**Electric six-legged motion platform (Stewart platform), 500 kg**

**Who needs it**
- Builders of driving, flight and ship simulators. They supply the cockpit and the software and want a bought base that moves it in all six axes.

**Goals**
- Payload 500 kg, people included. Cockpit frames bolt on with M16 bolts.
- Heave at least 450 mm in all, at 400 mm/s or more.
- From mid height, one axis at a time: surge and sway 350 mm, roll and pitch 15°, yaw 30°, each way.
- Holds any pose it can reach for as long as the operator likes. Stays put when power fails.

**Limits**
- Parked: cockpit mounting plane no higher than 1,550 mm; machine within 2.1 × 2.1 m of floor.
- No more than 600 kg without payload.
- Control gear inside that floor area. Only what an operator must reach goes outside.
- 10.8 kW at most, from a 400 V three-phase, five-pin 32 A socket.

**Use**
- Indoors, dry, 5 to 35 °C, on a concrete floor that takes M16 anchors, inside a fence with a gate.
- 2,000 hours a year for ten years.
- Poses arrive from the customer's computer by Ethernet.
- Electrical equipment to EN 60204-1. Emergency stop and gate both stop the machine; restart needs a deliberate reset.
- A leg can be changed on site without taking the others out.

**Business**
- 40 machines a year, built to order.
- Works cost aim: €40,000 each, bought parts included.
- We are a small machine-building shop. One-off tooling for the whole product may not pass €8,000, and two fitters with a hoist assemble each machine.

## Design

I start with what one leg must do. The payload and roughly 45 kg of moving frame, shared by six legs at their parked slope, put 545 × 9.81 / (6 × 0.852) = 1.05 kN on each. That even share does not size the drive. The brief wants every reachable pose held, and with some legs out and others in I estimate up to 3.5 kN in one leg, still to be tested. So I aim for 4.5 kN continuous and three times that for acceleration. The structure's load case is then 13.5 kN, push or pull, in any leg.

**Getting the stroke in under 1,550 mm**

The feet stand in three pairs, 200 mm apart and 906 mm from the middle. The upper joints stand in pairs 210 mm apart, 792 mm from the middle and turned 60°. A working stroke of 460 mm then gives 515 mm of heave.

A motor in line with its screw would be the simplest leg, with no belt. But gearbox and motor are 398 mm long, where a belt case takes 101 mm. That leg would be 297 mm longer and would lift the parked mounting plane from 1,401 to about 1,740 mm. So the motor folds back beside the barrel, on the side toward the middle, where it also stays inside the floor area.

**From 7 N m to 4.5 kN**

Six 1.5 kW motors are 9 kW at the shafts, which leaves 1.8 kW for losses and controls. Motors of 2 kW would already be at 12 kW. Each gives 7.16 N m. Belted straight to a screw of 25 mm lead, that makes 7.16 × 0.97 × 0.9 × 2π / 0.025 = 1.57 kN, too little to hold the worst pose. A 3:1 planetary gearbox, 96% efficient, brings it to 4.5 kN. Top leg speed is 3,000 / 60 / 3 × 25 = 417 mm/s; the 4.5 kN is rated only up to 2,000 rpm, or 278 mm/s.

The belt runs on 30-tooth pulleys of 38.2 mm radius and pulls 20.6 N m / 0.0382 m = 540 N, or 1,620 N at peak, against 1,800 N allowed. That thin margin keeps the case small, but the slack side's tension must fit in it too. The preload is to be worked out; if it leaves more than 180 N there, the belt must be wider.

The screw is a rolled 25 × 25, which suits the cost aim better than a ground one. It is rated 16.6 kN. At a mean of 2 kN it lasts (16.6 / 2)³ × 10⁶ turns × 25 mm = 14,300 km. At an average of 100 mm/s, a year of 2,000 hours is 720 km. Two 30204 taper rollers, face to face, carry its thrust both ways.

A ball screw runs back, so each motor has a 16 N m brake. It holds 16 × 3 × 2π / 0.025 = 12 kN, friction ignored.

**One extrusion, six times**

The barrel is where I spend the tooling money. One die gives a 95 mm square 6063 section with its round bore, a seat for the guide key and six switch grooves. After sawing it needs only facing, drilling, countersinking, tapping, honing and anodising.

The ball nut must not turn, so an acetal shoe on the piston runs on a steel key inside the barrel. Nut torque of 19.9 N m at 36 mm radius is 553 N on 4 × 179 mm of flank, or 0.8 MPa. The rod is C45 tube, ground and hard chromed, in a wrapped bush with a PTFE lining.

Rubber buffers stand 20 mm beyond each end of the working stroke. A normally closed switch for each end stops the drive.

**Joints that tilt far enough**

The lower joint has to lean 45° one way and 31° the other from its parked position, and pitch 39° out and 28° in. A spherical rod end does not tilt that far. I use a block with two pins at right angles. If the axes met, the pins would cut each other, so one lies 42 mm above the other, which leaves 14 mm of metal between the 28 mm bush seats. The 25 mm pins see 13,500 / (2 × 491) = 14 MPa in shear.

At the top, the rod's fork is pinned to a shaft that turns in a bearing block under the frame. The shaft overhangs: 13,500 N × 74.5 mm / 6,283 mm³ = 160 MPa at its 40 mm root. The 1 mm fillet raises that to about 385 MPa, so the shaft is 42CrMo4, ground there. Its fatigue life under such peaks isn't worked out yet; if it is too short, the journal must grow. The keyed rod cannot twist, so a stud in two taper rollers lets the fork turn on it.

Eight pieces of each leg are milled from 6061: bracket, three blocks, fork, belt case, lid and cap. Castings would save metal, but patterns for eight shapes would use up the money for the barrel's die. Milling asks for open pockets with rounded corners and for pin holes that can be reamed in line. The six legs share every piece; one motor is turned a quarter, and one fork pin goes in from the other side.

**Frames that mostly tie**

The base is a 1,900 × 1,640 mm rectangle of 40 × 30 × 2.5 mm S235 tube with a cross, a diamond and four corner braces. It is sawn and MIG welded, which needs jigs but no dies. It lies flat on the floor. Three 20 mm pads carry the foot brackets, and beside each pad two plates take M16 anchors, because a moving payload would tip a free-standing frame.

The top frame is a cut-corner triangle of 60 × 30 mm S355 tube. I could let the cockpit bolt to its middle, but then the spokes would carry it in bending. Instead six tapped bosses stand on the pads, each within 4 mm of the middle of a bearing block below.

**Electrics in the middle**

A round steel tray on rubber mounts carries six drives, controller, supply and switchgear under a louvred hood. The electrical units are bought, except one board of our own, which releases the brakes. Stop button, gate switch or hot braking resistors drop a two-channel relay, which removes torque from the drives and opens two contactors in series. Only the pendant's reset button brings it back. The lockable main switch and the pendant hang on the fence.

Each leg's cables loop free under its belt case and enter the hood through a notch, two legs to a notch. Nothing runs to the top frame.

**Putting it together**

The fitters build the legs on the bench, bolt brackets and tray to the base and set the hood over the tray; it is screwed down last. The first leg is pinned in, then the top frame hangs on the hoist. Each further leg is set into its bracket, swung up under the frame, screwed and dowelled from below. One leg comes out the same way, with the frame on the hoist again. Two grease points serve each cylinder: an oiler on the cap, and a port that lines up with the nut's nipple at 310 mm of stroke.

**Against the brief**

- Payload, 500 kg in any pose: 4.5 kN against an estimated 3.5 kN; to be tested. The frames, their welds and the floor anchors are still to be worked out at 13.5 kN a leg.
- Heave: met, 515 mm. Its speed: met, 417 / 0.922 = 452 mm/s at the top, where it is slowest. With the load centred, that takes 1.05 × 0.417 / 0.838 = 0.52 kW of each motor's 1.5 kW.
- Surge and sway: met, over 400 mm. Roll and pitch: met, 18°. Yaw: met, over 33°.
- Holding without power: missed. Each motor's brake holds 12 kN against the same estimated 3.5 kN, which is to be tested, but it acts through the belt, so a broken belt or a lost pulley drops its leg with people aboard. No machine may be delivered until each screw has a brake of its own that also shuts when the belt fails in motion. To hold 3.5 kN it needs 3,500 × 0.025 / 2π = 14 N m, friction ignored. Still to be worked out are the torque that stops a falling leg, how a failed belt is sensed, how the brakes are fed and released, and how long the legs become. The model has neither these brakes nor the longer legs they need.
- Parked height: 1,401 mm without the screw brakes; to be checked with them, as the belt case has no room for them and the legs must grow. Floor area: met, 1,900 × about 1,890 mm, from the rear anchor plates to the front upper joints.
- Mass: adding up the pieces gives about 530 kg. That passes 600 kg without the screw brakes; to be weighed with them.
- Power: 10.8 kW is to be tested. At peak torque and 2,000 rpm the six motors would give 3 × 9 = 27 kW, so the controller must cap their total, which isn't in the model yet. The socket is met at rated power, with about 24 A; the draw at peak thrust is to be tested.
- Ten years: to be tested. At the mean load and speed assumed, the screw lasts about twice that. The belt, the acetal shoe and the bearings still need sums of their own.
- Cooling at 35 °C, EN 60204-1, the stop circuit and a leg change on site: to be tested. The louvres make this an indoor machine only.
- M16 bolts and anchors, Ethernet, and control gear inside the floor area: met.
- Tooling and works cost: not costed. Both, jigs included, must be set against €8,000 and €40,000 before release. Tube frames, a single die, a rolled screw and six like legs serve them.

One smaller trade-off remains: the motor's screws need a long key. One hazard stays open: the screws that keep the pulleys on rely on thread locker, and must get a positive lock as well.

design.py (build123d, millimetres) builds the pieces and their assembly, and ends with product, the parts list, where each made piece names the folder of its shop programs. Its other words: bodies: what moves as one, the first standing still; joins: how the copies of a body hold; joints: a tree, each at 0 in the pose drawn; loops: pins that close a linkage; couples: gears, screws, belts and cables; cables: drawn only; order: each copy with the way it comes from, and how far; show: about six seconds of the product at work; stands: false if it is held, hung or bolted down; mounted: what a wall, door or bench holds; carries: the load of its use; yearly: how many are made in a year; spec: the ratings, loads, sizes and flows of such a product; drives: what moves each axis; tools: tool points with their payload. Part 1 of 4:

FILE: design.py
"""Six-axis electric Stewart motion platform: six fold-back servo cylinders between two welded tube frames."""
from math import atan2, ceil, cos, degrees, hypot, pi, radians, sin, sqrt, tan

from build123d import *


# ---------------------------------------------------------------- axes
THIRDS = (0, 120, 240)
FOOT_X, FOOT_R, FOOT_Z = 100, 906, 135  # lean axis: half the pair's spacing, radius, height
CROSS_OFFSET = 42  # from the lean axis to the pitch axis
HEAD_X, HEAD_R, HEAD_Z = 105, 792, 1253  # upper joint's centre, legs run in
TRAVEL, OVERRUN = 500, 20  # from buffer to buffer, and from each end of the working stroke to its buffer
STROKE = TRAVEL - 2 * OVERRUN
LEAN_RANGE, PITCH_RANGE, KNUCKLE_RANGE = (-45, 31), (-39, 28), (-34, 43)  # all that any six strokes ask, even with the buffers squeezed; beyond the short side a fork meets its bracket or block
LEAD_IN, CENTRE_HOLE = 0.8, 4
PIN_PLAY, END_PLAY, PILOT_PLAY, JOINT_FLOAT = 0.03, 0.1, 0.06, 0.2
BEARING_GRIP, CUP_GRIP = 0.015, 0.035  # k6 journals and P7 seats
BUSH_GRIP, DOWEL_PRESS, LIP_GRIP = 0.045, 0.03, 0.3

# ---------------------------------------------------------------- frames
BASE_W, BASE_FRONT, BASE_REAR = 1900, -650, 990
BASE_MID = (BASE_FRONT + BASE_REAR) / 2
TUBE_W, BASE_H, TOP_H, TUBE_R = 30, 40, 60, 4
TUBE_WALL = 2.5
DIAGONAL_X, DIAGONAL_ANGLE = 42, 40.5  # where its middle leaves the long rail
BRACE_X, BRACE_ANGLE = 545, 50
PAD_T, FOOT_PAD_L, FOOT_PAD_W = 20, 350, 165
TOP_R, END_RAIL_L, END_CAP_T, HEAD_PAD_W = 726, 370, 3.04, 108
HUB_AF, WELD_VENT_D, WELD_VENTS = 55, 3, {"top end rail": [62]}
BOSS_S, BOSS_THREAD = 40, 16  # the payload, or a set of lifting eyes, bolts on over each upper joint
ANCHOR_S, ANCHOR_T, ANCHOR_HOLE, ANCHOR_Y = 80, 10, 18, -90  # M16 floor anchors take the moving payload's overturning moment
DOWEL_D, DOWEL_L = 8, 20
DOWEL_SEAT, DOWEL_FLOAT, DOWEL_LEAD = DOWEL_D + PIN_PLAY, 1, 0.5  # the second dowel of a pair has so much room along its slot

# ---------------------------------------------------------------- lower joint
FLANGE_T, FLANGE_SEAT = 17, 7  # of foot bracket and head block; metal under their screw heads
BRACKET_W, BRACKET_D, CHEEK_W, CHEEK_TOP, CHEEK_R, ROOT_R = 148, 164, 80, 37, 16, 7
BRACKET_BASE = BASE_H + PAD_T - FOOT_Z
BRACKET_HOLES = [(x, y) for x in (-59, 59) for y in (-60, 60)]
BRACKET_DOWELS = [(-59, 0), (59, 0)]
CROSS_W, CROSS_D, CROSS_WALL, CROSS_KNEE, CROSS_CHIN = 97, 85, 26, 14, 24
PIN_D, PIN_THREAD, PIN_GRIP, PIN_HEAD, PIN_AF = 25, 20, 146, 38, 32
BUSH_WALL, PIN_BUSH_L, PIN_BUSH_FLANGE = 1.5, 21.5, 35
PIN_HEAD_H, WASHER_T, NUT_RECESS_D = 11, 3, 46
WASHER_LAND, RELIEF_W, PIN_FILLET = 1.5, 2.5, 0.6  # the fillet under a pin's head lies in its hole's lead-in
PIN_SINK = 3  # so deep a pin's head lies in the pocket that keys it
CHEEK_GAP = CROSS_D + 2 * BUSH_WALL + JOINT_FLOAT
EAR_GAP = CROSS_W + 2 * BUSH_WALL + JOINT_FLOAT
EAR_R, FORK_PLATE_L, FORK_PLATE_Z, FORK_PILOT, FORK_PILOT_H = 40, 138, 52, 40, 4
FORK_HOLES = [(x, y) for x in (-57, 57) for y in (-56, 56)]
FORK_NOTCH_W, FORK_NOTCH_R = 92, 10  # the plate passes the bracket's cheek at full pitch

# ---------------------------------------------------------------- cylinder: z along the leg from the pitch axis, x toward the motor
CASE_Z, LID_Z, LID_TOP, LID_R, LID_BEVEL = 64, 147, 165, 4, 3
CASE_OUT, CASE_IN, CASE_W, CASE_R = -78, 186, 158, 2
CASE_FLOOR, CASE_WALL, POCKET_OUT, POCKET_IN, POCKET_R = 16, 14, -62, 178, 14
LIP_H, WINDOW_W, WINDOW_Z = 2, 100, 90
CASE_HOLES = [(x, y) for x in (-52, 84, 172) for y in (-72, 72)]
CASE_SCREW_Z, KEY_HOLE = 91, 10  # a hexagon key reaches the gearbox's screws through the floor
COVER_T, COVER_W, COVER_H, COVER_THREAD = 3.04, 156, 81, 11
COVER_HOLES = [(y, z) for y in (-70, 70) for z in (-32, 32)]
COVER_Z = (CASE_Z + LID_Z) / 2
MOTOR_X, TENSION = 120, 2  # belt centres; the gearbox slides so far each way
JACK_Z, JACK_THREAD, JACK_HEAD = 173, 14, 4  # a screw in the bearing block pushes the gearbox's flange away
BARREL_S, BARREL_R, BARREL_BORE, BARREL_Z, BARREL_TOP = 95, 7, 80, 220, 1100
PORTS = [(x, y) for x in (-36, 36) for y in (-36, 36)]  # ISO 15552 size 80: M10 on a 72 square
PORT_THREAD, BLOCK_R, TIE_SEAT = 32, 4, 156
GROOVE_AT, GROOVE_MOUTH, GROOVE_LIP, GROOVE_W, GROOVE_H = 24, 5, 1.2, 6.5, 3.4  # the 8 mm T slot of cylinder switches
VENT_Z, GREASE_Z = (306, 1085), 662
KEY_W, KEY_T, KEY_X, KEY_Z, KEY_TOP, KEY_HEAD = 12, 8, 34, 247, 1073, 9
KEY_SCREWS = [1067 - 45 * k for k in range(19)]
SPIGOT_D = BARREL_BORE - PILOT_PLAY
BLOCK_PILOT, BLOCK_RECESS, BLOCK_TOP, BLOCK_THROAT, BLOCK_RELIEF = 60, 3, 242, 30, 40
CAP_TOP, CAP_SPIGOT_Z, CAP_NOSE_D, CAP_NOSE_Z = 1128, 1090, 76, 1074
OILER_Z, OILER_THREAD, OIL_WAY = 1109, 7, 3
ROD_BUSH_OD, ROD_BUSH_L, WIPER_OD, WIPER_H = 65, 40, 70, 7
LOW_BUFFER, TOP_BUFFER = (28, 48, 40), (62, 76, 40)  # inside, outside, height; 90 Shore A, they stop a leg from top speed in 13 mm
SCREW_D, SCREW_LEAD, SCREW_TOP, TIP_D, TIP_GUIDE_H = 25, 25, 1030, 20, 12
NUT_D, NUT_L, NUT_FLANGE, NUT_FLANGE_T, NUT_FLATS, NUT_PCD = 47, 57, 74, 12, 56, 60
NUT_HOLES = [(NUT_PCD / 2 * cos(radians(a)), NUT_PCD / 2 * sin(radians(a))) for a in (60, 120, 240, 300)]
PISTON_Z = BLOCK_TOP + LOW_BUFFER[2] + OVERRUN + NUT_FLANGE_T
PISTON_L = CAP_NOSE_Z - TOP_BUFFER[2] - OVERRUN - STROKE - PISTON_Z
PISTON_D, ROD_SOCKET = 78.5, 30
RING_ID, RING_OD, RING_H, KEYWAY_W = 72, 79.7, 20, 14
SHOE_W, SHOE_L, SHOE_R, SHOE_X, SHOE_TOP, SHOE_Z, SHOE_GROWTH = 20, 180, 4, 29, 38, 115, 0.6
MAGNET_D, MAGNET_L, MAGNET_Y, MAGNET_Z = 10, 50, 29, 120  # midway between the two grooves of the switches
SWITCH_SET = 23  # from each end of the stroke to the middle of its switch, which is open from 2 to 44 past that end; the buffer stops the piston by 33
NIPPLE_X, NIPPLE_Z, NIPPLE_ROOM, NIPPLE_THREAD, KEY_FEED = 35, 38, 12, 5, 2  # it lies under the grease plug at a stroke of 310, and feeds ball nut and key
ROD_D, ROD_TOP, ROD_PITCH = 60, 1160, 2
ROD_TUBE, ROD_WALL = 60.3, 5  # drawn tube that still cleans up at 0.25 under size
ROD_PLAY, CHROME = 0.045, 0.02  # over its chrome the rod is 60 f7, 59.94 to 59.97, as the bush asks
ROD_BORE, ROD_GROUND = ROD_TUBE - 2 * ROD_WALL, ROD_D - ROD_PLAY - 2 * CHROME
ROD_Z = PISTON_Z + PISTON_L - ROD_SOCKET
PLUG_THREAD, PLUG_FLANGE, PLUG_L, PLUG_AF, PLUG_SEATS, PLUG_BORE = 52, 8, 44, 55, (-28, -15), 34
COLLAR_D, NECK_D, NECK_AF, STUD_THREAD, STUD_L = 39, 36, 30, 20, 28
STUD_NUT, STUD_NUT_D, STUD_NUT_L = 16, 28, 16
STUD_GRIP = 0.01  # its journal is ground to 17 k6, so that the nut can draw the lower cone along it

# ---------------------------------------------------------------- drive
PULLEY_TEETH, BELT_PITCH, BELT_W, BELT_Z = 30, 8, 30, 116  # HTD 8M
PULLEY_L, PULLEY_FLANGE, PULLEY_FLANGE_T = 38, 82, 1.5
TAPER_D, TAPER_ANGLE, TAPER_SLIT, TAPER_SCREW = 57, 4, 2, (9.5, 16)  # taper bush 1615: large end, half angle, slit, and its two 3/8 inch screws
SCREW_END_D, GEAR_SHAFT_D, DRIVE_KEY_L = 17, 20, 32
DRIVE_END_Z, PULLEY_TOP = BELT_Z - PULLEY_L / 2, BELT_Z + PULLEY_L / 2  # each bush stops on its shaft's shoulder, level with the shaft's end
END_THREAD, END_SCREW_L, END_WASHER = 6, 16, (30, 1.5)  # a screw in each shaft's end keeps bush and pulley on, whatever the taper does
GEAR_RATIO, GEAR_PILOT, GEAR_PILOT_L, GEAR_PCD = 3, 80, 19, 130
GEAR_FLANGE, GEAR_D, GEAR_NECK_TOP, ADAPTER_Z, MOTOR_Z = 115, 96, 240, 262, 300
GEAR_HOLES = [(GEAR_PCD / 2 * cos(radians(a)), GEAR_PCD / 2 * sin(radians(a))) for a in (45, -45, 135, -135)]
MOTOR_S, MOTOR_FLAT, MOTOR_L, MOTOR_FLANGE_T, ENCODER_D, ENCODER_H = 130, 86, 225, 12, 98, 38
MOTOR_PILOT, MOTOR_PCD, MOTOR_SHAFT = 110, 145, 22  # the standard 130 frame
MOTOR_HOLES = [(MOTOR_PCD / 2 * cos(radians(a)), MOTOR_PCD / 2 * sin(radians(a))) for a in (45, 135, 225, 315)]
MOTOR_TURNS = (0, 0, 0, 0, 0, -90)  # the front right motor has its plugs toward its neighbour
POWER_PLUG, ENCODER_PLUG = (138, 32, 52, 48), (200, 20, 24, 26)  # height on the motor, diameter, reach, drop
CLAMP_SIZE, CLAMP_Z, CLAMP_WAYS = (12, 36, 22), 72, {"motor": (-10, 10), "encoder": (9, 7)}  # each way: place, cable
CLAMP_SEATS = {0: (CASE_IN, 0), -90: (MOTOR_X, -CASE_W / 2)}  # on the belt case under the plugs, for each turn of the motor
MOTOR_TORQUE, MOTOR_RPM, MOTOR_PEAK = 7.16, 3000, 3

# bore, outside, width, inner ring, outer ring, raceway angle
SCREW_BEARING = (20, 47, 15.25, 14, 12, 13)  # 30204
SWIVEL_BEARING = (17, 40, 13.25, 12, 11, 13)  # 30203
HEAD_BEARING = (40, 68, 19, 19, 14.5, 14)  # 32008
CONE_CORNER = 1.2  # of each cone's bore, at its back; it clears a shoulder's fillet of 1
SMALL_SEAL, HEAD_SEAL = (25, 40, 7), (50, 68, 8)  # DIN 3760: shaft, bore and width
SEAL_RING_L, HEAD_RING_L, SPACER_L, LOCKNUT_ROOM = 12.5, 20, 38.5, 48  # ground inner rings: under a seal's lip, and between the screw's bearings
SETTING_RING, RECESS_Z = (37, 46.8, 2.5), LID_TOP - BLOCK_RECESS  # ground at assembly to preload the screw's bearings
CUP_Z = RECESS_Z + SETTING_RING[2]  # they stand face to face between here and CUP_TOP
CUP_TOP, SEAL_Z = CUP_Z + 2 * SCREW_BEARING[2] + SPACER_L, RECESS_Z - SMALL_SEAL[2]
CONE_SET = SCREW_BEARING[2] - SCREW_BEARING[3]
LOCKNUT_Z = CUP_Z + CONE_SET - SEAL_RING_L
BLOCK_FOOT, RELIEF_TOP = RECESS_Z + 0.5, CUP_TOP + 3  # the lid bears on the setting ring, which stands proud

# ---------------------------------------------------------------- upper joint
SHAFT_D, TANG_W, TANG_END, TANG_L, SHAFT_NUT_L = 52, 30, 25, 54, 24
SHAFT_THREAD, SHAFT_FILLET = 35, 1  # the journal's root is ground to this radius; it bears 54 MPa at rated and 161 MPa at peak thrust, 2.4 times that in the fillet
HEAD_W, HEAD_FLANGE_W, HEAD_RISE, HEAD_ROOT_R = 96, 160, 68, 10
HEAD_FRONT = HEAD_R - TOP_R  # from the joint's centre to the block
HEAD_HOLES = [(x, y) for x in (-68, 68) for y in (-36, 36)]
HEAD_DOWELS = [(-68, 0), (68, 0)]
HEAD_BORE, HEAD_GAP, SEAL_GAP = HEAD_BEARING[1] - CUP_GRIP, 1, 0.5  # the gaps: from block to shaft's head and nut, and from front seal to bearing
HEAD_SEATS = {s: HEAD_PAD_W / 2 - HEAD_BEARING[2] - sunk for s, sunk in ((1, HEAD_RING_L - HEAD_GAP), (-1, HEAD_SEAL[2] + SEAL_GAP))}  # rear and front cup's back, from the block's middle
CHIN_Z, CHIN_R, CHIN_DEPTH = 14, 52, 11  # a cone about this height bevels the block's lower front edge, where the rod fork swings past
CLIP_T, CLIP_GROOVE_D, CLIP_GROOVE_W = 2.5, 71, 2.65  # DIN 472 68, behind each cup
ROD_FORK_W, ROD_FORK_D, ROD_FORK_L, SLOT_DEPTH = 70, 56, 88, 58
FORK_WAIST, FORK_TAPER = 19, (-65, -20)  # its side toward the block falls back to this, between those heights
SLOT_W = TANG_W + 2 * BUSH_WALL + JOINT_FLOAT
FORK_PIN_D, FORK_PIN_THREAD, FORK_PIN_HEAD, FORK_PIN_AF = 20, 16, 34, 30  # the flats are as wide as the washer, so that either pocket takes head or washer
FORK_BUSH_L, FORK_BUSH_FLANGE = 11.5, 30
PIN_SIDES = (1, 1, 1, -1, 1, 1)  # the side left leg has its fork pin the other way round
TOP_Z = HEAD_Z + HEAD_RISE + PAD_T

# ---------------------------------------------------------------- cabinet
TRAY_D, TRAY_T, MOUNT_D, MOUNT_H, MOUNT_STUD = 1020, 4.76, 30, 15, 18
RIVET_NUT_D, RIVET_NUT_HEAD, RIVET_NUT_L, RIVET_NUT_NECK = 9, 0.6, 13.9, 7.4  # M6 with a reduced head
TRAY_TOP = BASE_H + RIVET_NUT_HEAD + MOUNT_H + TRAY_T
SPINE_MOUNTS, CROSS_MOUNT = (-485, BASE_MID, 485), 455
MOUNTS = [(0, y) for y in SPINE_MOUNTS] + [(x, BASE_MID) for x in (-CROSS_MOUNT, CROSS_MOUNT)]
HOOD_R, PANEL_T, PANEL_H, SHOULDER_L, SHOULDER_ANGLE, ROOF_T = 435, 1.52, 176, 78, 45, 1.9
BEND_DROP = PANEL_T * (1 - cos(radians(SHOULDER_ANGLE)))
PANEL_HALF = (HOOD_R - PANEL_T - BEND_DROP) * tan(radians(30))
ROOF_R = HOOD_R - PANEL_T - BEND_DROP - SHOULDER_L * sin(radians(SHOULDER_ANGLE))
ROOF_HALF = ROOF_R * tan(radians(30))
ROOF_Z = TRAY_TOP + PANEL_H + PANEL_T * sin(radians(SHOULDER_ANGLE)) + SHOULDER_L * cos(radians(SHOULDER_ANGLE))
LOUVRE_L, LOUVRE_W, LOUVRE_H = 60, 10, 4
LOUVRES = [(88 * i, 70 + 38 * j) for j in range(3) for i in range(-2, 3)]
NOTCH_W, NOTCH_H = 50, 60
NOTCHED_LOUVRES = [(x, y) for x, y in LOUVRES if x or y > NOTCH_H + 20]
HOOD_SCREW_X, HOOD_SCREW_Z = 223, 13
LUG_S, LUG_T, LUG_L, POST_AF, POST_THREAD = 30, 5, 20, 17, 16
HOOD_PLAY = 0.2  # room for the powder coat on hood and lugs: the lugs are tacked against their own hood over a shim
HANDLE_R, HANDLE_SPAN, HANDLE_H, HANDLE_ANGLES = 327, 90, 30, (60, 150, 240, 330)
HANDLE_PLACES = [Rot(0, 0, a - 90) * Pos(0, HANDLE_R) for a in HANDLE_ANGLES]

# Cables, across their sheaths, and what their cores carry at 40 C
MAINS, TRUNK, CORE = 14.5, 14, 5  # 5 x 6 mm2, 4 x 6 mm2 and a single core of 6 mm2: 36 A
BRANCH, LOW_MAIN, FEEDER = 8, 8, 7  # 4 x 1.5 mm2, 15 A; 2 x 2.5 mm2, 23 A; 2 x 1.5 mm2, 16 A
QUAD, PAIR, SIGNAL = 6, 5, 4  # 4 and 2 x 0.75 mm2, 9 A; up to 4 x 0.34 mm2, 4 A
STOP_LEAD = 7  # 7 x 0.5 mm2, 4 A: a pair for each stop contact, a pair for the reset button, and a spare

# The electrics on the tray: each unit's place, and its screws about that place
NOTCH_SIDES = [Rot(0, 0, 180 + a) for a in THIRDS]
FRONT, REAR_RIGHT, REAR_LEFT = PLAIN_SIDES = [Rot(0, 0, a) for a in THIRDS]
DRIVE_SIZE, DRIVE_Y, DRIVE_HOLES = (85, 170, 160), -280, [(-30, -92), (30, 92)]
DRIVE_PLACES = [side * Pos(100 * s, DRIVE_Y) for side in NOTCH_SIDES for s in (1, -1)]
ENTRY_Y, ENTRY_SIZE, ENTRY_HOLES = -423, (60, 20, 64), [(-38, 0), (38, 0)]
ENTRY_PLACES = [side * Pos(0, ENTRY_Y) for side in NOTCH_SIDES]
ENTRY_WAYS = {"motor": (6.5, 10, 10), "encoder": (17.5, 10, 7), "mains": (0, 25, MAINS), "lead": (13, 23, 4), "stop": (20, 28, STOP_LEAD), "gate": (20, 37, QUAD),
              "low switch": (3, 38, 3.2), "top switch": (8, 38, 3.2)}  # x, z, cable
TIE_W, TIE_T, TIE_HEAD, TIE_BITE, TIE_Y = 2.5, 1, 4.5, 0.3, -HOOD_R - 45  # a leg's motor and encoder cables are tied together before the notch, and where their slack lies
FRONT_LEGS = (3, 6)  # only their ties are drawn
BELLIES = {0: (195, -650, BASE_H + 8), -90: (80, -670, BASE_H + 35)}  # where that slack lies before the notch, for each turn of the motor
MAIN_RAIL, BRANCH_RAIL = RAIL_PLACES = [side * Pos(0, -345) for side in (FRONT, REAR_LEFT)]
RAIL_L, RAIL_H, RAIL_HOLES, MODULE = 420, 7.5, [(-200, 0), (200, 0)], 18
BUSBAR_X, BUSBAR_SIZE, FEED_X, FEED_H = -30, (18 * MODULE, 16, 15), 135, 30  # the feed terminal: its place on the bar, and its height
RAIL_UNITS = {  # piece: rail, places along it; width, length, shoulder height, poles
    "Supply breaker": (MAIN_RAIL, [-166], 2 * MODULE, 82, 50, 2),
    "Breaker": (MAIN_RAIL, [-120], 3 * MODULE, 82, 50, 4),
    "Contactor": (MAIN_RAIL, [-68, 2], 45, 78, 66, 4),
    "Safety relay": (MAIN_RAIL, [60], 45, 99, 92, 6),
    "Fuse unit": (MAIN_RAIL, [120], 2 * MODULE, 90, 70, 4),
    "Drive breaker": (BRANCH_RAIL, [BUSBAR_X + 3 * MODULE * (k - 2.5) for k in range(6)], 3 * MODULE, 82, 50, 3),
    "Terminal block": (BRANCH_RAIL, [162], 56, 56, 42, 8),
}
ROW = 0.35  # of a unit's length, from its middle to each row of terminals
SUPPLY_PLACE, SUPPLY_HOLES = REAR_RIGHT * Pos(0, -350), [(x, y) for x in (-75, 75) for y in (-25, 25)]
FILTER_PLACE, FILTER_HOLES = REAR_RIGHT * Pos(0, -230), [(-70, 0), (70, 0)]
CONTROLLER_PLACE, CONTROLLER_HOLES = REAR_LEFT * Pos(0, -235), [(-68, 0), (68, 0)]
BRAKING_PLACE, BRAKING_HOLES = FRONT * Pos(0, -200), [(-70, 0), (70, 0)]
BOARD_PLACE, BOARD_L, BOARD_W, BOARD_T, BOARD_RISE = Pos(0, 105), 160, 100, 1.6, 10
BOARD_HOLES = [(x, y) for x in (-75, 75) for y in (-45, 45)]
LEG_TERMINALS = [(x, y) for y in (42, -42) for x in (-45, 0, 45)]
POWER_TERMINAL, FAN_TERMINAL, SAFETY_TERMINAL, HEADER_H, POLE = (-72, 0), (72, -16), (72, 16), 10.2, 5.08
FAN_S, FAN_T, FAN_PITCH, FAN_BORE = 120, 38, 105, 115
FAN_PLACES = [side * Pos(0, -115) for side in NOTCH_SIDES[1:]]  # they draw air up through the tray, and the louvres let it out
FAN_HOLES = [(x, y) for x in (-FAN_PITCH / 2, FAN_PITCH / 2) for y in (-FAN_PITCH / 2, FAN_PITCH / 2)]
GRILLE_W = 10
GRILLE = [(y, round(2 * sqrt((FAN_BORE - GRILLE_W) ** 2 / 4 - y ** 2)) + GRILLE_W) for y in range(-45, 46, 15)]  # each slot's place and length
EARTH_PLACE, HOOD_BOND, BASE_BOND = EARTH_PLACES = [FRONT * Pos(0, -270), REAR_RIGHT * Pos(-200, -362), Pos(-100, 470)]  # tags for the supply, the hood and the base frame
EARTH_STUD_L, EARTH_STUD_FLANGE, TAG_T, TAG_L = 12, 1, 1, 20
EARTH_STUDS = [REAR_RIGHT * Pos(0, -362, ROOF_Z) * Rot(180, 0, 0), Pos(0, 545, BASE_H) * Rot(0, 0, 180)]  # under the roof and on the spine
STOP_PLACE, STOP_S, RESET_X = Pos(150, 1130, 0), 68, -42
ISOLATOR_PLACE, ISOLATOR_SIZE, GLAND_L, GLAND_Z = Pos(-120, 1135, 0), (160, 100, 85), 25, 30
GATE_PLACE, GATE_SIZE = Pos(250, 1140, 0), (31, 90, 31)
COIL_AT, COIL_R, HANK_AT, HANK_R = (-490, -450), 120, (-400, -570), 42  # spare cable, lying in the base
PLUG_PLACE, HOST_PLACE = ISOLATOR_PLACE * Pos(100, 100, 35) * Rot(0, -90, 0), Pos(*HANK_AT, 4) * Rot(0, 0, 60) * Pos(30, 0) * Rot(0, 90, 0)

# Standard sizes. Coarse pitch; ISO 4762 head and key; ISO 7380 head, height and key; ISO 273 clearance; counterbore
PITCH = {3: 0.5, 4: 0.7, 5: 0.8, 6: 1, 8: 1.25, 10: 1.5, 16: 2}
CAP_HEAD = {3: (5.5, 2.5), 4: (7, 3), 5: (8.5, 4), 6: (10, 5), 8: (13, 6), 10: (16, 8)}
BUTTON_HEAD = {5: (9.5, 2.75, 3), 6: (10.5, 3.3, 4), 8: (14, 4.4, 5)}
CLEAR = {3: 3.4, 4: 4.5, 5: 5.5, 6: 6.6, 8: 9, 10: 11}
COUNTERBORE = {6: 11, 10: 17.5}
WASHER = {7: (7.4, 14, 1.6), 8: (8.4, 16, 1.6), 16: (17, 30, WASHER_T), 20: (21, 37, WASHER_T)}  # ISO 7089
FINE = 1.5  # pitch of the pins', stud's and shaft's threads

LOW = (Align.CENTER, Align.CENTER, Align.MIN)
UP, DOWN = (0, 0, 1), (0, 0, -1)
FLIP = Rot(180, 0, 0)
Z_TO_X, Z_TO_Y = Rot(0, 90, 0), Rot(-90, 0, 0)


# ================================================================ features
def bore(at, way, d, depth, lead=0.0):
    """Takes a round hole out of the part being built, from a point along a direction, with a lead-in."""
    with Locations(Plane(at, z_dir=way)):
        Cylinder(d / 2, depth, align=LOW, mode=Mode.SUBTRACT)
        if lead:
            Cone(d / 2 + lead, d / 2, lead, align=LOW, mode=Mode.SUBTRACT)


def bore_through(at, way, d, depth, lead=LEAD_IN):
    """A hole with a lead-in at both mouths."""
    bore(at, way, d, depth, lead)
    bore(Vector(at) + Vector(way) * depth, -Vector(way), d, lead, lead)


def blind_depth(d, depth):
    """How deep a blind thread of that length is drilled."""
    return depth + 3 * PITCH[d]


def tapped(at, way, d, depth):
    """A blind thread, with its core hole running on."""
    bore(at, way, d, depth)
    bore(at, way, round(d - PITCH[d], 1), blind_depth(d, depth))


def dowel_seats(hole, slot, z, way):
    """Through a flange: a reamed hole that places it on one dowel, and a slot along x that clocks it on the other."""
    bore((*hole, z), way, DOWEL_SEAT, FLANGE_T, DOWEL_LEAD)
    for width, depth, taper in ((DOWEL_SEAT, FLANGE_T, 0), (DOWEL_SEAT + 2 * DOWEL_LEAD, DOWEL_LEAD, 45)):
        with BuildSketch(Plane((*slot, z), x_dir=(1, 0, 0), z_dir=way)) as seat:
            SlotCenterToCenter(DOWEL_FLOAT, width)
        extrude(seat.sketch, amount=depth, taper=taper, mode=Mode.SUBTRACT)


def slab(x0, x1, y0, y1, z0, z1, mode=Mode.ADD):
    """Adds or takes away a box given by its faces."""
    with Locations(((x0 + x1) / 2, (y0 + y1) / 2, (z0 + z1) / 2)):
        Box(abs(x1 - x0), abs(y1 - y0), abs(z1 - z0), mode=mode)


def disc(d, z0, z1, mode=Mode.ADD):
    """Adds or takes away a cylinder on the z axis."""
    with Locations((0, 0, (z0 + z1) / 2)):
        Cylinder(d / 2, abs(z1 - z0), mode=mode)


def flats(across, z0, z1):
    """Two spanner flats, square to x."""
    for s in (-1, 1):
        slab(s * across / 2, s * across * 2, -across * 2, across * 2, z0, z1, Mode.SUBTRACT)


def outline(points, plane=Plane.XY):
    """A sketch through corners (u, v) or (u, v, radius)."""
    with BuildSketch(plane) as sketch:
        Polygon(*[p[:2] for p in points], align=None)
        for u, v, r in (p for p in points if len(p) == 3):
            fillet(sketch.vertices().sort_by_distance((u, v, 0))[0], r)
    return sketch.sketch


def oblong(x0, x1, y0, y1, r):
    """Corners of a rectangle with rounded corners."""
    return [(x0, y0, r), (x1, y0, r), (x1, y1, r), (x0, y1, r)]


def square(side, r):
    return oblong(-side / 2, side / 2, -side / 2, side / 2, r)


def turned(profile, grooves=()):
    """A solid of revolution through (radius, z), less outside grooves (diameter, from, to)."""
    with BuildPart() as part:
        revolve(outline(profile, Plane.XZ), Axis.Z)
        for d, z0, z1 in grooves:
            revolve(outline([(d / 2, z0), (d, z0), (d, z1), (d / 2, z1)], Plane.XZ), Axis.Z, mode=Mode.SUBTRACT)
    return part.part


def centred(end):
    """The end of a profile that has a 60 degree centre hole."""
    return [(CENTRE_HOLE * tan(radians(30)), end), (0, end - CENTRE_HOLE)]


def ring(inside, outside, height):
    return turned([(inside / 2, 0), (outside / 2, 0), (outside / 2, height), (inside / 2, height)])


def point(place, x=0.0, y=0.0, z=0.0):
    return [round(v, 4) for v in (place * Pos(x, y, z)).position]


def heading(place, x, y, z):
    return [round(v, 6) for v in ((place * Pos(x, y, z)).position - place.position).normalized()]


def pattern(places, holes):
    """Where the holes of units at those places fall, in plan."""
    return [tuple(point(place, x, y)[:2]) for place in places for x, y in holes]


# ================================================================ where the links of each leg lie
def leg_frames(turn, side, platform=Location()):
    """Frames of one leg from the floor up, and its length between the pitch axis and the upper joint."""
    foot = Rot(0, 0, 180 + turn) * Pos(side * FOOT_X, -FOOT_R, FOOT_Z)
    head = platform * Rot(0, 0, 180 + turn + 60 * side) * Pos(-side * HEAD_X, -HEAD_R, HEAD_Z)
    up = (foot.inverse() * head).position
    run = hypot(up.X, up.Z) - CROSS_OFFSET
    cross = foot * Rot(0, degrees(atan2(up.X, up.Z)), 0)
    leg = cross * Pos(0, 0, CROSS_OFFSET) * Rot(0, 0, 90) * Rot(0, degrees(atan2(up.Y, run)), 0)
    down = (head.inverse() * leg).position
    shaft = head * Rot(0, degrees(atan2(-down.X, -down.Z)), 0)
    fork = shaft * Rot(degrees(atan2(down.Y, hypot(down.X, down.Z))), 0, 0)
    return {"foot": foot, "cross": cross, "leg": leg, "fork": fork, "shaft": shaft, "head": head, "side": side, "length": hypot(run, up.Y)}


LEGS = [leg_frames(turn, side) for turn in THIRDS for side in (1, -1)]
for frames, motor_turn, pin_side in zip(LEGS, MOTOR_TURNS, PIN_SIDES):
    frames["gear"] = frames["leg"] * Pos(MOTOR_X, 0, 0)
    frames["motor"] = frames["gear"] * Pos(0, 0, MOTOR_Z) * Rot(0, 0, motor_turn)
    frames["clamp"] = frames["leg"] * Pos(*CLAMP_SEATS[motor_turn], CLAMP_Z) * Rot(0, 0, motor_turn) * Z_TO_X
    frames["pin"] = frames["fork"] * Rot(0, 90 * pin_side, 0) * Pos(0, 0, PIN_SINK - ROD_FORK_W / 2)
LEG_L = LEGS[0]["length"]
NECK_TOP = LEG_L - ROD_FORK_L - ROD_TOP  # the rod fork's underside, above the rod tube's end

# ================================================================ frames: height, length on the middle line, mitres
BASE_INSIDE = BASE_W / 2 - TUBE_W
SIDE_RAIL_X = END_RAIL_L / 2 - TUBE_W / 2 / sin(radians(60))  # where a top side rail's middle meets the end rail
SIDE_RAIL_R = SIDE_RAIL_X * cos(radians(30)) + (TOP_R - TUBE_W) * sin(radians(30))
TUBES = {
    "long rail": (BASE_H, BASE_W - TUBE_W, 45, -45),
    "side rail": (BASE_H, BASE_REAR - BASE_FRONT - TUBE_W, 45, -45),
    "spine": (BASE_H, BASE_REAR - BASE_FRONT - 2 * TUBE_W, 0, 0),
    "cross rail": (BASE_H, BASE_INSIDE - TUBE_W / 2, 0, 0),
    "diagonal": (BASE_H, (BASE_INSIDE - DIAGONAL_X) / cos(radians(DIAGONAL_ANGLE)), DIAGONAL_ANGLE - 90, DIAGONAL_ANGLE),
    "corner brace": (BASE_H, (BASE_INSIDE - BRACE_X) / cos(radians(BRACE_ANGLE)), BRACE_ANGLE - 90, BRACE_ANGLE),
    "top end rail": (TOP_H, END_RAIL_L - 2 * END_CAP_T, 0, 0),
    "top side rail": (TOP_H, 2 * ((TOP_R - TUBE_W) * cos(radians(30)) - SIDE_RAIL_X * sin(radians(30))), -30, 30),
    "top spoke": (TOP_H, TOP_R - TUBE_W - HUB_AF / 2, 0, 0),
}
MOUNT_HOLES = {"spine": [y - BASE_MID for y in SPINE_MOUNTS], "cross rail": [CROSS_MOUNT - (BASE_INSIDE + TUBE_W / 2) / 2]}


def tube(name):
    """A length of rectangular tube along x, with its mitres, its vent for welding, and the holes for the rivet nuts under the tray's mounts."""
    height, length, start, end = TUBES[name]
    plan = [(x + tan(radians(m)) * y, y) for x, m, ys in ((-length / 2, start, (TUBE_W, -TUBE_W)), (length / 2, end, (-TUBE_W, TUBE_W))) for y in ys]
    with BuildPart() as part:
        with BuildSketch(Plane.YZ):
            RectangleRounded(TUBE_W, height, TUBE_R)
            RectangleRounded(TUBE_W - 2 * TUBE_WALL, height - 2 * TUBE_WALL, TUBE_R - TUBE_WALL, mode=Mode.SUBTRACT)
        extrude(amount=length, both=True)
        extrude(outline(plan), amount=height, both=True, mode=Mode.INTERSECT)
        for x in MOUNT_HOLES.get(name, ()):
            bore((x, 0, height / 2), DOWN, RIVET_NUT_D, 2 * TUBE_WALL)
        for x in WELD_VENTS.get(name, ()):
            bore((x, -TUBE_W / 2, 0), (0, 1, 0), WELD_VENT_D, 2 * TUBE_WALL)
    return part.part


def make_long_rail():
    return tube("long rail")


def make_side_rail():
    return tube("side rail")


def make_spine():
    return tube("spine")


def make_cross_rail():
    return tube("cross rail")


def make_diagonal():
    return tube("diagonal")


def make_corner_brace():
    return tube("corner brace")


def make_top_end_rail():
    return tube("top end rail")


def make_top_side_rail():
    return tube("top side rail")


def make_top_spoke():
    return tube("top spoke")


END_CAP_PLAN = oblong(-TOP_H / 2, TOP_H / 2, -TUBE_W / 2, TUBE_W / 2, TUBE_R)


def make_end_cap():
    with BuildPart() as cap:
        extrude(outline(END_CAP_PLAN), amount=END_CAP_T)
    return cap.part


def make_hub():
    with BuildPart() as hub:
        with BuildSketch():
            RegularPolygon(HUB_AF / 2, 6, major_radius=False)
        extrude(amount=TOP_H)
    return hub.part


def make_deck_boss():
    """Stands on a head pad behind the end rail, so that the payload bears on the joints and not on the spokes."""
    with BuildPart() as boss:
        Box(BOSS_S, BOSS_S, TOP_H, align=LOW)
        tapped((0, 0, TOP_H), DOWN, BOSS_THREAD, 2 * BOSS_THREAD)
    return boss.part


def make_anchor_plate():
    with BuildPart() as plate:
        Box(ANCHOR_S, ANCHOR_S, ANCHOR_T, align=LOW)
        bore((0, 0, 0), UP, ANCHOR_HOLE, ANCHOR_T)
    return plate.part


def both_sides(half_spacing, holes):
    return [(s * half_spacing + x, y) for s in (-1, 1) for x, y in holes]


def pad(length, width, screws, dowels):
    """A flat bar that carries a pair of joints."""
    with BuildPart() as part:
        Box(length, width, PAD_T, align=LOW)
        for x, y in screws:
            bore((x, y, 0), UP, 10, PAD_T)
        for x, y in dowels:
            bore((x, y, PAD_T), DOWN, DOWEL_D - DOWEL_PRESS, PAD_T, DOWEL_LEAD)
    return part.part


def make_foot_pad():
    return pad(FOOT_PAD_L, FOOT_PAD_W, both_sides(FOOT_X, BRACKET_HOLES), both_sides(FOOT_X, BRACKET_DOWELS))


def make_head_pad():
    return pad(END_RAIL_L, HEAD_PAD_W, both_sides(HEAD_X, HEAD_HOLES), both_sides(HEAD_X, HEAD_DOWELS))


# ================================================================ lower joint
BRACKET_FLOOR = BRACKET_BASE + FLANGE_T
GAP_FLOOR = BRACKET_FLOOR - 3  # the fork's ear dips between the cheeks at full lean
CHEEK = [(-BRACKET_W / 2, BRACKET_BASE), (BRACKET_W / 2, BRACKET_BASE), (BRACKET_W / 2, BRACKET_FLOOR), (CHEEK_W / 2, BRACKET_FLOOR, ROOT_R),
         (CHEEK_W / 2, CHEEK_TOP, CHEEK_R), (-CHEEK_W / 2, CHEEK_TOP, CHEEK_R), (-CHEEK_W / 2, BRACKET_FLOOR, ROOT_R), (-BRACKET_W / 2, BRACKET_FLOOR)]
CROSS = [(-CROSS_CHIN, -CROSS_WALL, 15), (CROSS_CHIN, -CROSS_WALL, 15), (CROSS_W / 2, CROSS_KNEE, 15), (CROSS_W / 2, CROSS_OFFSET + CROSS_WALL, 3),
         (-CROSS_W / 2, CROSS_OFFSET + CROSS_WALL, 3), (-CROSS_W / 2, CROSS_KNEE, 15)]
EAR = [(-EAR_R, -EAR_R, EAR_R - 1), (EAR_R, -EAR_R, EAR_R - 1), (EAR_R, FORK_PLATE_Z, ROOT_R), (FORK_PLATE_L / 2, FORK_PLATE_Z), (FORK_PLATE_L / 2, CASE_Z),
       (-FORK_PLATE_L / 2, CASE_Z), (-FORK_PLATE_L / 2, FORK_PLATE_Z), (-EAR_R, FORK_PLATE_Z, ROOT_R)]
FORK_NOTCHES = [oblong(*sorted((s * (EAR_R + ROOT_R), s * (FORK_PLATE_L / 2 + FORK_NOTCH_R + 2))), -FORK_NOTCH_W / 2, FORK_NOTCH_W / 2, FORK_NOTCH_R) for s in (-1, 1)]


def head_seat(head, across):
    """Corners of the pocket that holds a pin's head by its flats."""
    u, v = (across + JOINT_FLOAT) / 2, (head + 1) / 2
    return oblong(-u, u, -v, v, head // 4)


PIN_SEAT, FORK_PIN_SEAT = head_seat(PIN_HEAD, PIN_AF), [(-v, u, r) for u, v, r in head_seat(FORK_PIN_HEAD, FORK_PIN_AF)]


def make_foot_bracket():
    """Origin on the lean axis, y toward the middle of the machine."""
    with BuildPart() as bracket:
        extrude(outline(CHEEK, Plane.XZ), amount=BRACKET_D / 2, both=True)
        slab(-BRACKET_W, BRACKET_W, -CHEEK_GAP / 2, CHEEK_GAP / 2, GAP_FLOOR, CHEEK_TOP, Mode.SUBTRACT)
        extrude(outline(PIN_SEAT, Plane.XZ.offset(BRACKET_D / 2)), amount=-PIN_SINK, mode=Mode.SUBTRACT)
        bore((0, PIN_SINK - BRACKET_D / 2, 0), (0, 1, 0), PIN_D, BRACKET_D, LEAD_IN)
        bore((0, BRACKET_D / 2, 0), (0, -1, 0), NUT_RECESS_D, BRACKET_D - PIN_GRIP, LEAD_IN)
        for x, y in BRACKET_HOLES:
            bore((x, y, BRACKET_BASE), UP, CLEAR[10], FLANGE_T)
            bore((x, y, BRACKET_BASE + FLANGE_SEAT), UP, COUNTERBORE[10], FLANGE_T)
        dowel_seats(*BRACKET_DOWELS, BRACKET_BASE, UP)
    return bracket.part


def make_cross_block():
    """Origin on the lean axis (y); the pitch axis lies along x above it."""
    with BuildPart() as block:
        extrude(outline(CROSS, Plane.XZ), amount=CROSS_D / 2, both=True)
        bore_through((0, -CROSS_D / 2, 0), (0, 1, 0), PIN_D + 2 * BUSH_WALL, CROSS_D, BUSH_WALL)
        bore_through((-CROSS_W / 2, 0, CROSS_OFFSET), (1, 0, 0), PIN_D + 2 * BUSH_WALL, CROSS_W, BUSH_WALL)
    return block.part


def pilot(d, z0, z1):
    """A round spigot from z0 to its chamfered end at z1."""
    back = z1 - LEAD_IN * (1 if z1 > z0 else -1)
    return turned([(0, z0), (d / 2, z0), (d / 2, back), (d / 2 - LEAD_IN, z1), (0, z1)])


def make_foot_fork():
    """Origin on the pitch axis (y), z along the leg."""
    with BuildPart() as fork:
        extrude(outline(EAR, Plane.XZ), amount=PIN_GRIP / 2, both=True)
        slab(-FORK_PLATE_L, FORK_PLATE_L, -EAR_GAP / 2, EAR_GAP / 2, -EAR_R, FORK_PLATE_Z, Mode.SUBTRACT)
        add(pilot(FORK_PILOT - PILOT_PLAY, CASE_Z, CASE_Z + FORK_PILOT_H))
        for notch in FORK_NOTCHES:
            extrude(outline(notch, Plane.XY.offset(FORK_PLATE_Z)), amount=CASE_Z - FORK_PLATE_Z, mode=Mode.SUBTRACT)
        extrude(outline(PIN_SEAT, Plane.XZ.offset(PIN_GRIP / 2)), amount=-PIN_SINK, mode=Mode.SUBTRACT)
        bore_through((0, PIN_SINK - PIN_GRIP / 2, 0), (0, 1, 0), PIN_D, PIN_SHOULDER)
        for x, y in FORK_HOLES:
            bore((x, y, CASE_Z), DOWN, CLEAR[10], CASE_Z - FORK_PLATE_Z)
    return fork.part


def pin_shape(d, thread, shank, head):
    """Profile and thread relief of a headed pin; z = 0 under the head, the shank along +z.
    It slides in by hand. The nut clamps its washer on the pin's shoulder, so the cheeks are not drawn together; a land ahead of the relief centres the washer."""
    r, end = (d - PIN_PLAY) / 2, shank + WASHER_T + thread / 2 + 3
    profile = [(0, -PIN_HEAD_H), (head / 2 - 1, -PIN_HEAD_H), (head / 2, 1 - PIN_HEAD_H), (head / 2, 0), (r, 0, PIN_FILLET), (r, shank - 0.5), (r - 0.5, shank),
               (thread / 2, shank), (thread / 2, end - 1.2), (thread / 2 - 1.2, end), *centred(end)]
    return profile, [(thread - 2.3, shank + WASHER_LAND, shank + WASHER_LAND + RELIEF_W)]


PIN_SHOULDER, FORK_PIN_SHOULDER = PIN_GRIP - PIN_SINK, ROD_FORK_W - 2 * PIN_SINK
JOINT_PIN = pin_shape(PIN_D, PIN_THREAD, PIN_SHOULDER, PIN_HEAD)
FORK_PIN = pin_shape(FORK_PIN_D, FORK_PIN_THREAD, FORK_PIN_SHOULDER, FORK_PIN_HEAD)


def make_joint_pin():
    with BuildPart() as pin:
        add(turned(*JOINT_PIN))
        flats(PIN_AF, -PIN_HEAD_H, 0)
    return pin.part


def make_fork_pin():
    with BuildPart() as pin:
        add(turned(*FORK_PIN))
        flats(FORK_PIN_AF, -PIN_HEAD_H, 0)
    return pin.part


# ================================================================ belt case
CASE_PLAN = oblong(CASE_OUT, CASE_IN, -CASE_W / 2, CASE_W / 2, CASE_R)
LID_PLAN = oblong(CASE_OUT - 3, CASE_IN, -CASE_W / 2, CASE_W / 2, LID_R)
POCKET_HALF = CASE_W / 2 - CASE_WALL
POCKET = oblong(POCKET_OUT, POCKET_IN, -POCKET_HALF, POCKET_HALF, POCKET_R)
LIP = oblong(POCKET_OUT + END_PLAY, POCKET_IN - END_PLAY, END_PLAY - POCKET_HALF, POCKET_HALF - END_PLAY, POCKET_R)
COVER_PLAN = oblong(-COVER_H / 2, COVER_H / 2, -COVER_W / 2, COVER_W / 2, 3)
LIP_Z, SEAL_MOUTH = LID_Z - LIP_H, SEAL_Z - 1
GEAR_SCREWS = [(MOTOR_X + x, y) for x, y in GEAR_HOLES]
CLAMP_HOLES = [((x, y, CLAMP_Z), heading(Rot(0, 0, turn), -1, 0, 0)) for turn, (x, y) in CLAMP_SEATS.items()]


def make_belt_case():
    with BuildPart() as case:
        extrude(outline(CASE_PLAN, Plane.XY.offset(CASE_Z)), amount=LID_Z - CASE_Z)
        extrude(outline(POCKET, Plane.XY.offset(CASE_Z + CASE_FLOOR)), amount=LID_Z - CASE_Z, mode=Mode.SUBTRACT)
        slab(CASE_OUT, POCKET_OUT, -WINDOW_W / 2, WINDOW_W / 2, WINDOW_Z, LID_Z, Mode.SUBTRACT)
        bore((0, 0, CASE_Z), UP, FORK_PILOT, FORK_PILOT_H + 1, LEAD_IN)
        for x, y in FORK_HOLES:
            bore((x, y, CASE_Z), UP, 10, CASE_FLOOR)
        for x, y in GEAR_SCREWS:
            bore((x, y, CASE_Z), UP, KEY_HOLE, CASE_FLOOR)
        for x, y in CASE_HOLES:
            bore((x, y, CASE_Z), UP, CLEAR[6], LID_Z - CASE_Z)
            bore((x, y, CASE_Z), UP, COUNTERBORE[6], CASE_SCREW_Z - CASE_Z)
        for y, z in COVER_HOLES:
            tapped((CASE_OUT, y, COVER_Z + z), (1, 0, 0), 5, COVER_THREAD)
        for spot, way in CLAMP_HOLES:
            tapped(spot, way, 5, COVER_THREAD)
    return case.part


def make_case_lid():
    """Carries the screw's bearings, and the gearbox, whose pilot slides in a slot to tension the belt."""
    with BuildPart() as lid:
        extrude(outline(LID_PLAN, Plane.XY.offset(LID_Z)), amount=LID_TOP - LID_Z)
        chamfer(lid.edges().group_by(Axis.Z)[-1], LID_BEVEL)
        extrude(outline(LIP, Plane.XY.offset(LIP_Z)), amount=LIP_H)
        bore((0, 0, LID_TOP), DOWN, BLOCK_PILOT, BLOCK_RECESS, LEAD_IN)
        disc(LOCKNUT_ROOM, LIP_Z, SEAL_MOUTH, Mode.SUBTRACT)
        bore((0, 0, SEAL_MOUTH), UP, SMALL_SEAL[1], LID_TOP - SEAL_MOUTH, LEAD_IN)
        for x, y in PORTS:
            bore((x, y, LIP_Z), UP, CLEAR[10], LID_TOP - LIP_Z)
            bore((x, y, LIP_Z), UP, COUNTERBORE[10], TIE_SEAT - LIP_Z)
        for x, y in CASE_HOLES:
            bore((x, y, LID_TOP), DOWN, 6, LID_TOP - LID_Z)
        with BuildSketch(Plane.XY.offset(LIP_Z)):
            with Locations((MOTOR_X, 0)):
                SlotCenterToCenter(2 * TENSION, GEAR_PILOT + END_PLAY)
            with Locations(*GEAR_SCREWS):
                SlotCenterToCenter(2 * TENSION, CLEAR[8])
        extrude(amount=LID_TOP - LIP_Z, mode=Mode.SUBTRACT)
    return lid.part


def make_window_cover():
    with BuildPart() as cover:
        extrude(outline(COVER_PLAN), amount=COVER_T)
        for y, z in COVER_HOLES:
            bore((z, y, 0), UP, CLEAR[5], COVER_T)
    return cover.part

# ================================================================ barrel and its ends
def make_bearing_block():
    with BuildPart() as block:
        extrude(outline(square(BARREL_S, BLOCK_R), Plane.XY.offset(LID_TOP)), amount=BARREL_Z - LID_TOP)
        add(pilot(BLOCK_PILOT - PILOT_PLAY, LID_TOP, BLOCK_FOOT))
        add(pilot(SPIGOT_D, BARREL_Z, BLOCK_TOP))
        bore((0, 0, BLOCK_FOOT), UP, SCREW_BEARING[1] - CUP_GRIP, CUP_TOP - BLOCK_FOOT, LEAD_IN)
        disc(BLOCK_RELIEF, CUP_TOP, RELIEF_TOP, Mode.SUBTRACT)
        disc(BLOCK_THROAT, CUP_TOP, BLOCK_TOP, Mode.SUBTRACT)
        tapped((BARREL_S / 2, 0, JACK_Z), (-1, 0, 0), 6, JACK_THREAD)
        for x, y in PORTS:
            bore((x, y, LID_TOP), UP, CLEAR[10], BARREL_Z - LID_TOP)
    return block.part


GROOVES = [(turn, s * GROOVE_AT) for turn in (90, 180, 270) for s in (-1, 1)]  # two on each face but the motor's
GROOVE_R, BARREL_WALL = BARREL_S / 2 - GROOVE_LIP - GROOVE_H / 2, (BARREL_S - BARREL_BORE) / 2


def barrel_section(inside=BARREL_BORE):
    """The extrusion: round bore, key seat and six switch grooves."""
    with BuildSketch() as section:
        RectangleRounded(BARREL_S, BARREL_S, BARREL_R)
        Circle(inside / 2, mode=Mode.SUBTRACT)
        Rectangle(KEY_X + KEY_T, KEY_W + 0.2, align=(Align.MIN, Align.CENTER), mode=Mode.SUBTRACT)
        with Locations(*[Rot(0, 0, turn) * Pos(GROOVE_R, at) for turn, at in GROOVES]):
            Rectangle(GROOVE_H, GROOVE_W, mode=Mode.SUBTRACT)
            Rectangle(2 * GROOVE_H, GROOVE_MOUTH, align=(Align.MIN, Align.CENTER), mode=Mode.SUBTRACT)
    return section.sketch


def make_barrel():
    wall = BARREL_WALL + 1
    with BuildPart() as barrel:
        extrude(Pos(0, 0, BARREL_Z) * barrel_section(), amount=BARREL_TOP - BARREL_Z, dir=UP)
        for x, y in PORTS:
            tapped((x, y, BARREL_Z), UP, 10, PORT_THREAD)
            tapped((x, y, BARREL_TOP), DOWN, 10, PORT_THREAD)
        with Locations(*[Plane((BARREL_S / 2, 0, z), z_dir=(1, 0, 0)) for z in KEY_SCREWS]):
            CounterSinkHole(CLEAR[4] / 2, KEY_HEAD / 2, wall, 90)
        for z in VENT_Z:
            for s in (-1, 1):
                bore((0, s * BARREL_S / 2, z), (0, -s, 0), 5, wall)
        bore((-BARREL_S / 2, 0, GREASE_Z), (1, 0, 0), 8, wall)
    return barrel.part


def make_guide_key():
    with BuildPart() as key:
        slab(KEY_X, KEY_X + KEY_T, -KEY_W / 2, KEY_W / 2, KEY_Z, KEY_TOP)
        for z in KEY_SCREWS:
            bore((KEY_X, 0, z), (1, 0, 0), 4, KEY_T)
    return key.part


CAP_SEAT, CAP_THROAT = CAP_TOP - 10.5, ROD_D + 1


def make_front_cap():
    with BuildPart() as cap:
        extrude(outline(square(BARREL_S, BLOCK_R), Plane.XY.offset(BARREL_TOP)), amount=CAP_TOP - BARREL_TOP)
        add(pilot(SPIGOT_D, BARREL_TOP, CAP_SPIGOT_Z))
        disc(CAP_NOSE_D, CAP_NOSE_Z, CAP_SPIGOT_Z)
        bore((0, 0, CAP_NOSE_Z), UP, ROD_BUSH_OD, ROD_BUSH_L, LEAD_IN)
        bore((0, 0, CAP_TOP), DOWN, WIPER_OD, WIPER_H, LEAD_IN)
        disc(CAP_THROAT, CAP_NOSE_Z, CAP_TOP, Mode.SUBTRACT)
        tapped((BARREL_S / 2, 0, OILER_Z), (-1, 0, 0), 8, OILER_THREAD)
        bore((0, 0, OILER_Z), (1, 0, 0), OIL_WAY, BARREL_S / 2)
        for x, y in PORTS:
            bore((x, y, CAP_TOP), DOWN, CLEAR[10], CAP_TOP - BARREL_TOP)
            bore((x, y, CAP_TOP), DOWN, COUNTERBORE[10], CAP_TOP - CAP_SEAT)
    return cap.part


def make_low_buffer():
    return ring(*LOW_BUFFER)


def make_top_buffer():
    """A ring, open where the key passes."""
    with BuildPart() as buffer:
        add(ring(*TOP_BUFFER))
        slab(0, BARREL_BORE, -KEYWAY_W / 2, KEYWAY_W / 2, 0, TOP_BUFFER[2], Mode.SUBTRACT)
    return buffer.part


# ================================================================ piston and rod
SOCKET_Z = PISTON_L - ROD_SOCKET
NUT_ROOM, NUT_THREAD = NUT_L - NUT_FLANGE_T + 2, 15
PISTON_RELIEF = (ROD_D + 0.5, SOCKET_Z, SOCKET_Z + 4)
KEYWAY_X = KEY_X - 0.5
PISTON_OUTSIDE = [(RING_ID / 2 - LEAD_IN, 0), (RING_ID / 2, LEAD_IN), (RING_ID / 2, RING_H), (PISTON_D / 2, RING_H), (PISTON_D / 2, PISTON_L - 1), (PISTON_D / 2 - 1, PISTON_L)]
PISTON_NUT_BORE = [(NUT_D / 2 + LEAD_IN, 0), (NUT_D / 2, LEAD_IN), (NUT_D / 2, NUT_ROOM), (BLOCK_THROAT / 2, NUT_ROOM), (BLOCK_THROAT / 2, SOCKET_Z)]
PISTON_SOCKET = [(ROD_D / 2 + 0.5, PISTON_L), (ROD_D / 2, PISTON_L - 0.5), (ROD_D / 2, SOCKET_Z)]
SHOE_PLAN = oblong(-SHOE_L / 2, SHOE_L / 2, -SHOE_W / 2, SHOE_W / 2, SHOE_R)
MAGNET_SLOT, MAGNET_SEAT = MAGNET_D + 0.1, MAGNET_Y - MAGNET_D / 2
GREASE_GROOVE = (NUT_D + 3, NIPPLE_Z - 2, NIPPLE_Z + 2)


def make_piston():
    """Origin on the face that the ball nut's flange bears on."""
    with BuildPart() as piston:
        add(turned(PISTON_OUTSIDE + PISTON_SOCKET + PISTON_NUT_BORE[::-1]))
        disc(*PISTON_RELIEF, Mode.SUBTRACT)
        slab(KEYWAY_X, PISTON_D, -KEYWAY_W / 2, KEYWAY_W / 2, 0, PISTON_L, Mode.SUBTRACT)
        extrude(outline(SHOE_PLAN, Plane((SHOE_X, 0, SHOE_Z), x_dir=DOWN, z_dir=(1, 0, 0))), amount=PISTON_D / 2, mode=Mode.SUBTRACT)
        for x, y in NUT_HOLES:
            tapped((x, y, 0), UP, 6, NUT_THREAD)
        with BuildSketch(Plane.XZ.offset(-MAGNET_SEAT)):
            with Locations((0, MAGNET_Z)):
                SlotCenterToCenter(MAGNET_L, MAGNET_SLOT, rotation=90)
        extrude(amount=-PISTON_D / 2, mode=Mode.SUBTRACT)
        disc(*GREASE_GROOVE, Mode.SUBTRACT)
        bore((-NIPPLE_X, 0, NIPPLE_Z), (-1, 0, 0), NIPPLE_ROOM, PISTON_D / 2)
        tapped((-NIPPLE_X, 0, NIPPLE_Z), (1, 0, 0), 6, NIPPLE_THREAD)
        bore((0, 0, NIPPLE_Z), (-1, 0, 0), OIL_WAY, NIPPLE_X)
        bore((0, 0, NIPPLE_Z), (1, 0, 0), KEY_FEED, PISTON_D / 2)
    return piston.part


RING_BORE = RING_ID - 0.09


def make_wear_ring():
    with BuildPart() as wear:
        add(ring(RING_BORE, RING_OD, RING_H))
        slab(0, BARREL_BORE, -KEYWAY_W / 2, KEYWAY_W / 2, 0, RING_H, Mode.SUBTRACT)
    return wear.part


SHOE_FLOOR, SHOE_SLOT = KEY_X - 0.3 - SHOE_X, KEY_W + 0.15
SHOE_BLANK = oblong((SHOE_GROWTH - SHOE_L) / 2, (SHOE_L - SHOE_GROWTH) / 2, (END_PLAY - SHOE_W) / 2, (SHOE_W - END_PLAY) / 2, SHOE_R)
SHOE_FEED = (SHOE_Z - NIPPLE_Z, 0)


def make_guide_shoe():
    with BuildPart() as shoe:
        extrude(outline(SHOE_BLANK), amount=SHOE_TOP - SHOE_X)
        slab(-SHOE_L, SHOE_L, -SHOE_SLOT / 2, SHOE_SLOT / 2, SHOE_FLOOR, SHOE_W, Mode.SUBTRACT)
        bore((*SHOE_FEED, 0), UP, OIL_WAY, SHOE_FLOOR)
    return shoe.part


ROD_L, ROD_THREAD, ROD_TAP = ROD_TOP - ROD_Z, ROD_SOCKET + 3, 28


def make_rod():
    """Drawn as ground, before its chrome."""
    with BuildPart() as rod:
        add(ring(ROD_BORE, ROD_GROUND, ROD_L))
        chamfer(rod.edges().filter_by(GeomType.CIRCLE).group_by(SortBy.RADIUS)[-1], 0.3)
        disc(PLUG_THREAD, ROD_L - ROD_TAP, ROD_L, Mode.SUBTRACT)
    return rod.part


TIP_R = ROD_BORE / 2 - 0.2
TIP_OUTSIDE = [(TIP_R - 1, 0), (TIP_R, 1), (TIP_R, TIP_GUIDE_H - 1), (TIP_R - 1, TIP_GUIDE_H)]
TIP_BORE = TIP_D + 0.1


def make_tip_guide():
    return turned(TIP_OUTSIDE + [(TIP_BORE / 2, TIP_GUIDE_H), (TIP_BORE / 2, 0)])


CUP_R = (SWIVEL_BEARING[1] - CUP_GRIP) / 2
PLUG_OUTSIDE = [(24, -PLUG_L), (24.7, 0.7 - PLUG_L), (24.7, -25.3), (PLUG_THREAD / 2, -24), (PLUG_THREAD / 2, 0), (ROD_D / 2, 0), (ROD_D / 2, PLUG_FLANGE - 1), (ROD_D / 2 - 1, PLUG_FLANGE)]
PLUG_INSIDE = [(CUP_R + LEAD_IN, PLUG_FLANGE), (CUP_R, PLUG_FLANGE - LEAD_IN), (CUP_R, PLUG_SEATS[1]), (PLUG_BORE / 2, PLUG_SEATS[1]),
               (PLUG_BORE / 2, PLUG_SEATS[0]), (CUP_R, PLUG_SEATS[0]), (CUP_R, LEAD_IN - PLUG_L), (CUP_R + LEAD_IN, -PLUG_L)]
PLUG_RELIEF = [(PLUG_THREAD - 3, -5, 0)]


def make_rod_plug():
    """Closes the rod and holds the swivel's two bearings; z = 0 on the tube's end."""
    with BuildPart() as plug:
        add(turned(PLUG_OUTSIDE + PLUG_INSIDE, PLUG_RELIEF))
        flats(PLUG_AF, 2, PLUG_FLANGE)
    return plug.part


COLLAR_Z, COLLAR_TOP, NECK_FLATS_Z = PLUG_FLANGE + 0.5, PLUG_FLANGE + 2.5, PLUG_FLANGE + 3.5
STUD_SHOULDER, STUD_NUT_Z = PLUG_SEATS[1] + SWIVEL_BEARING[2], PLUG_SEATS[0] - SWIVEL_BEARING[2]
STUD_END, STUD_TOP, JOURNAL_R = STUD_NUT_Z - STUD_NUT_L - 2, NECK_TOP + STUD_L, (SWIVEL_BEARING[0] + STUD_GRIP) / 2
STUD_TAIL = [(STUD_NUT / 2 - 1.2, STUD_END), (STUD_NUT / 2, STUD_END + 1.2), (STUD_NUT / 2, STUD_NUT_Z + 2)]
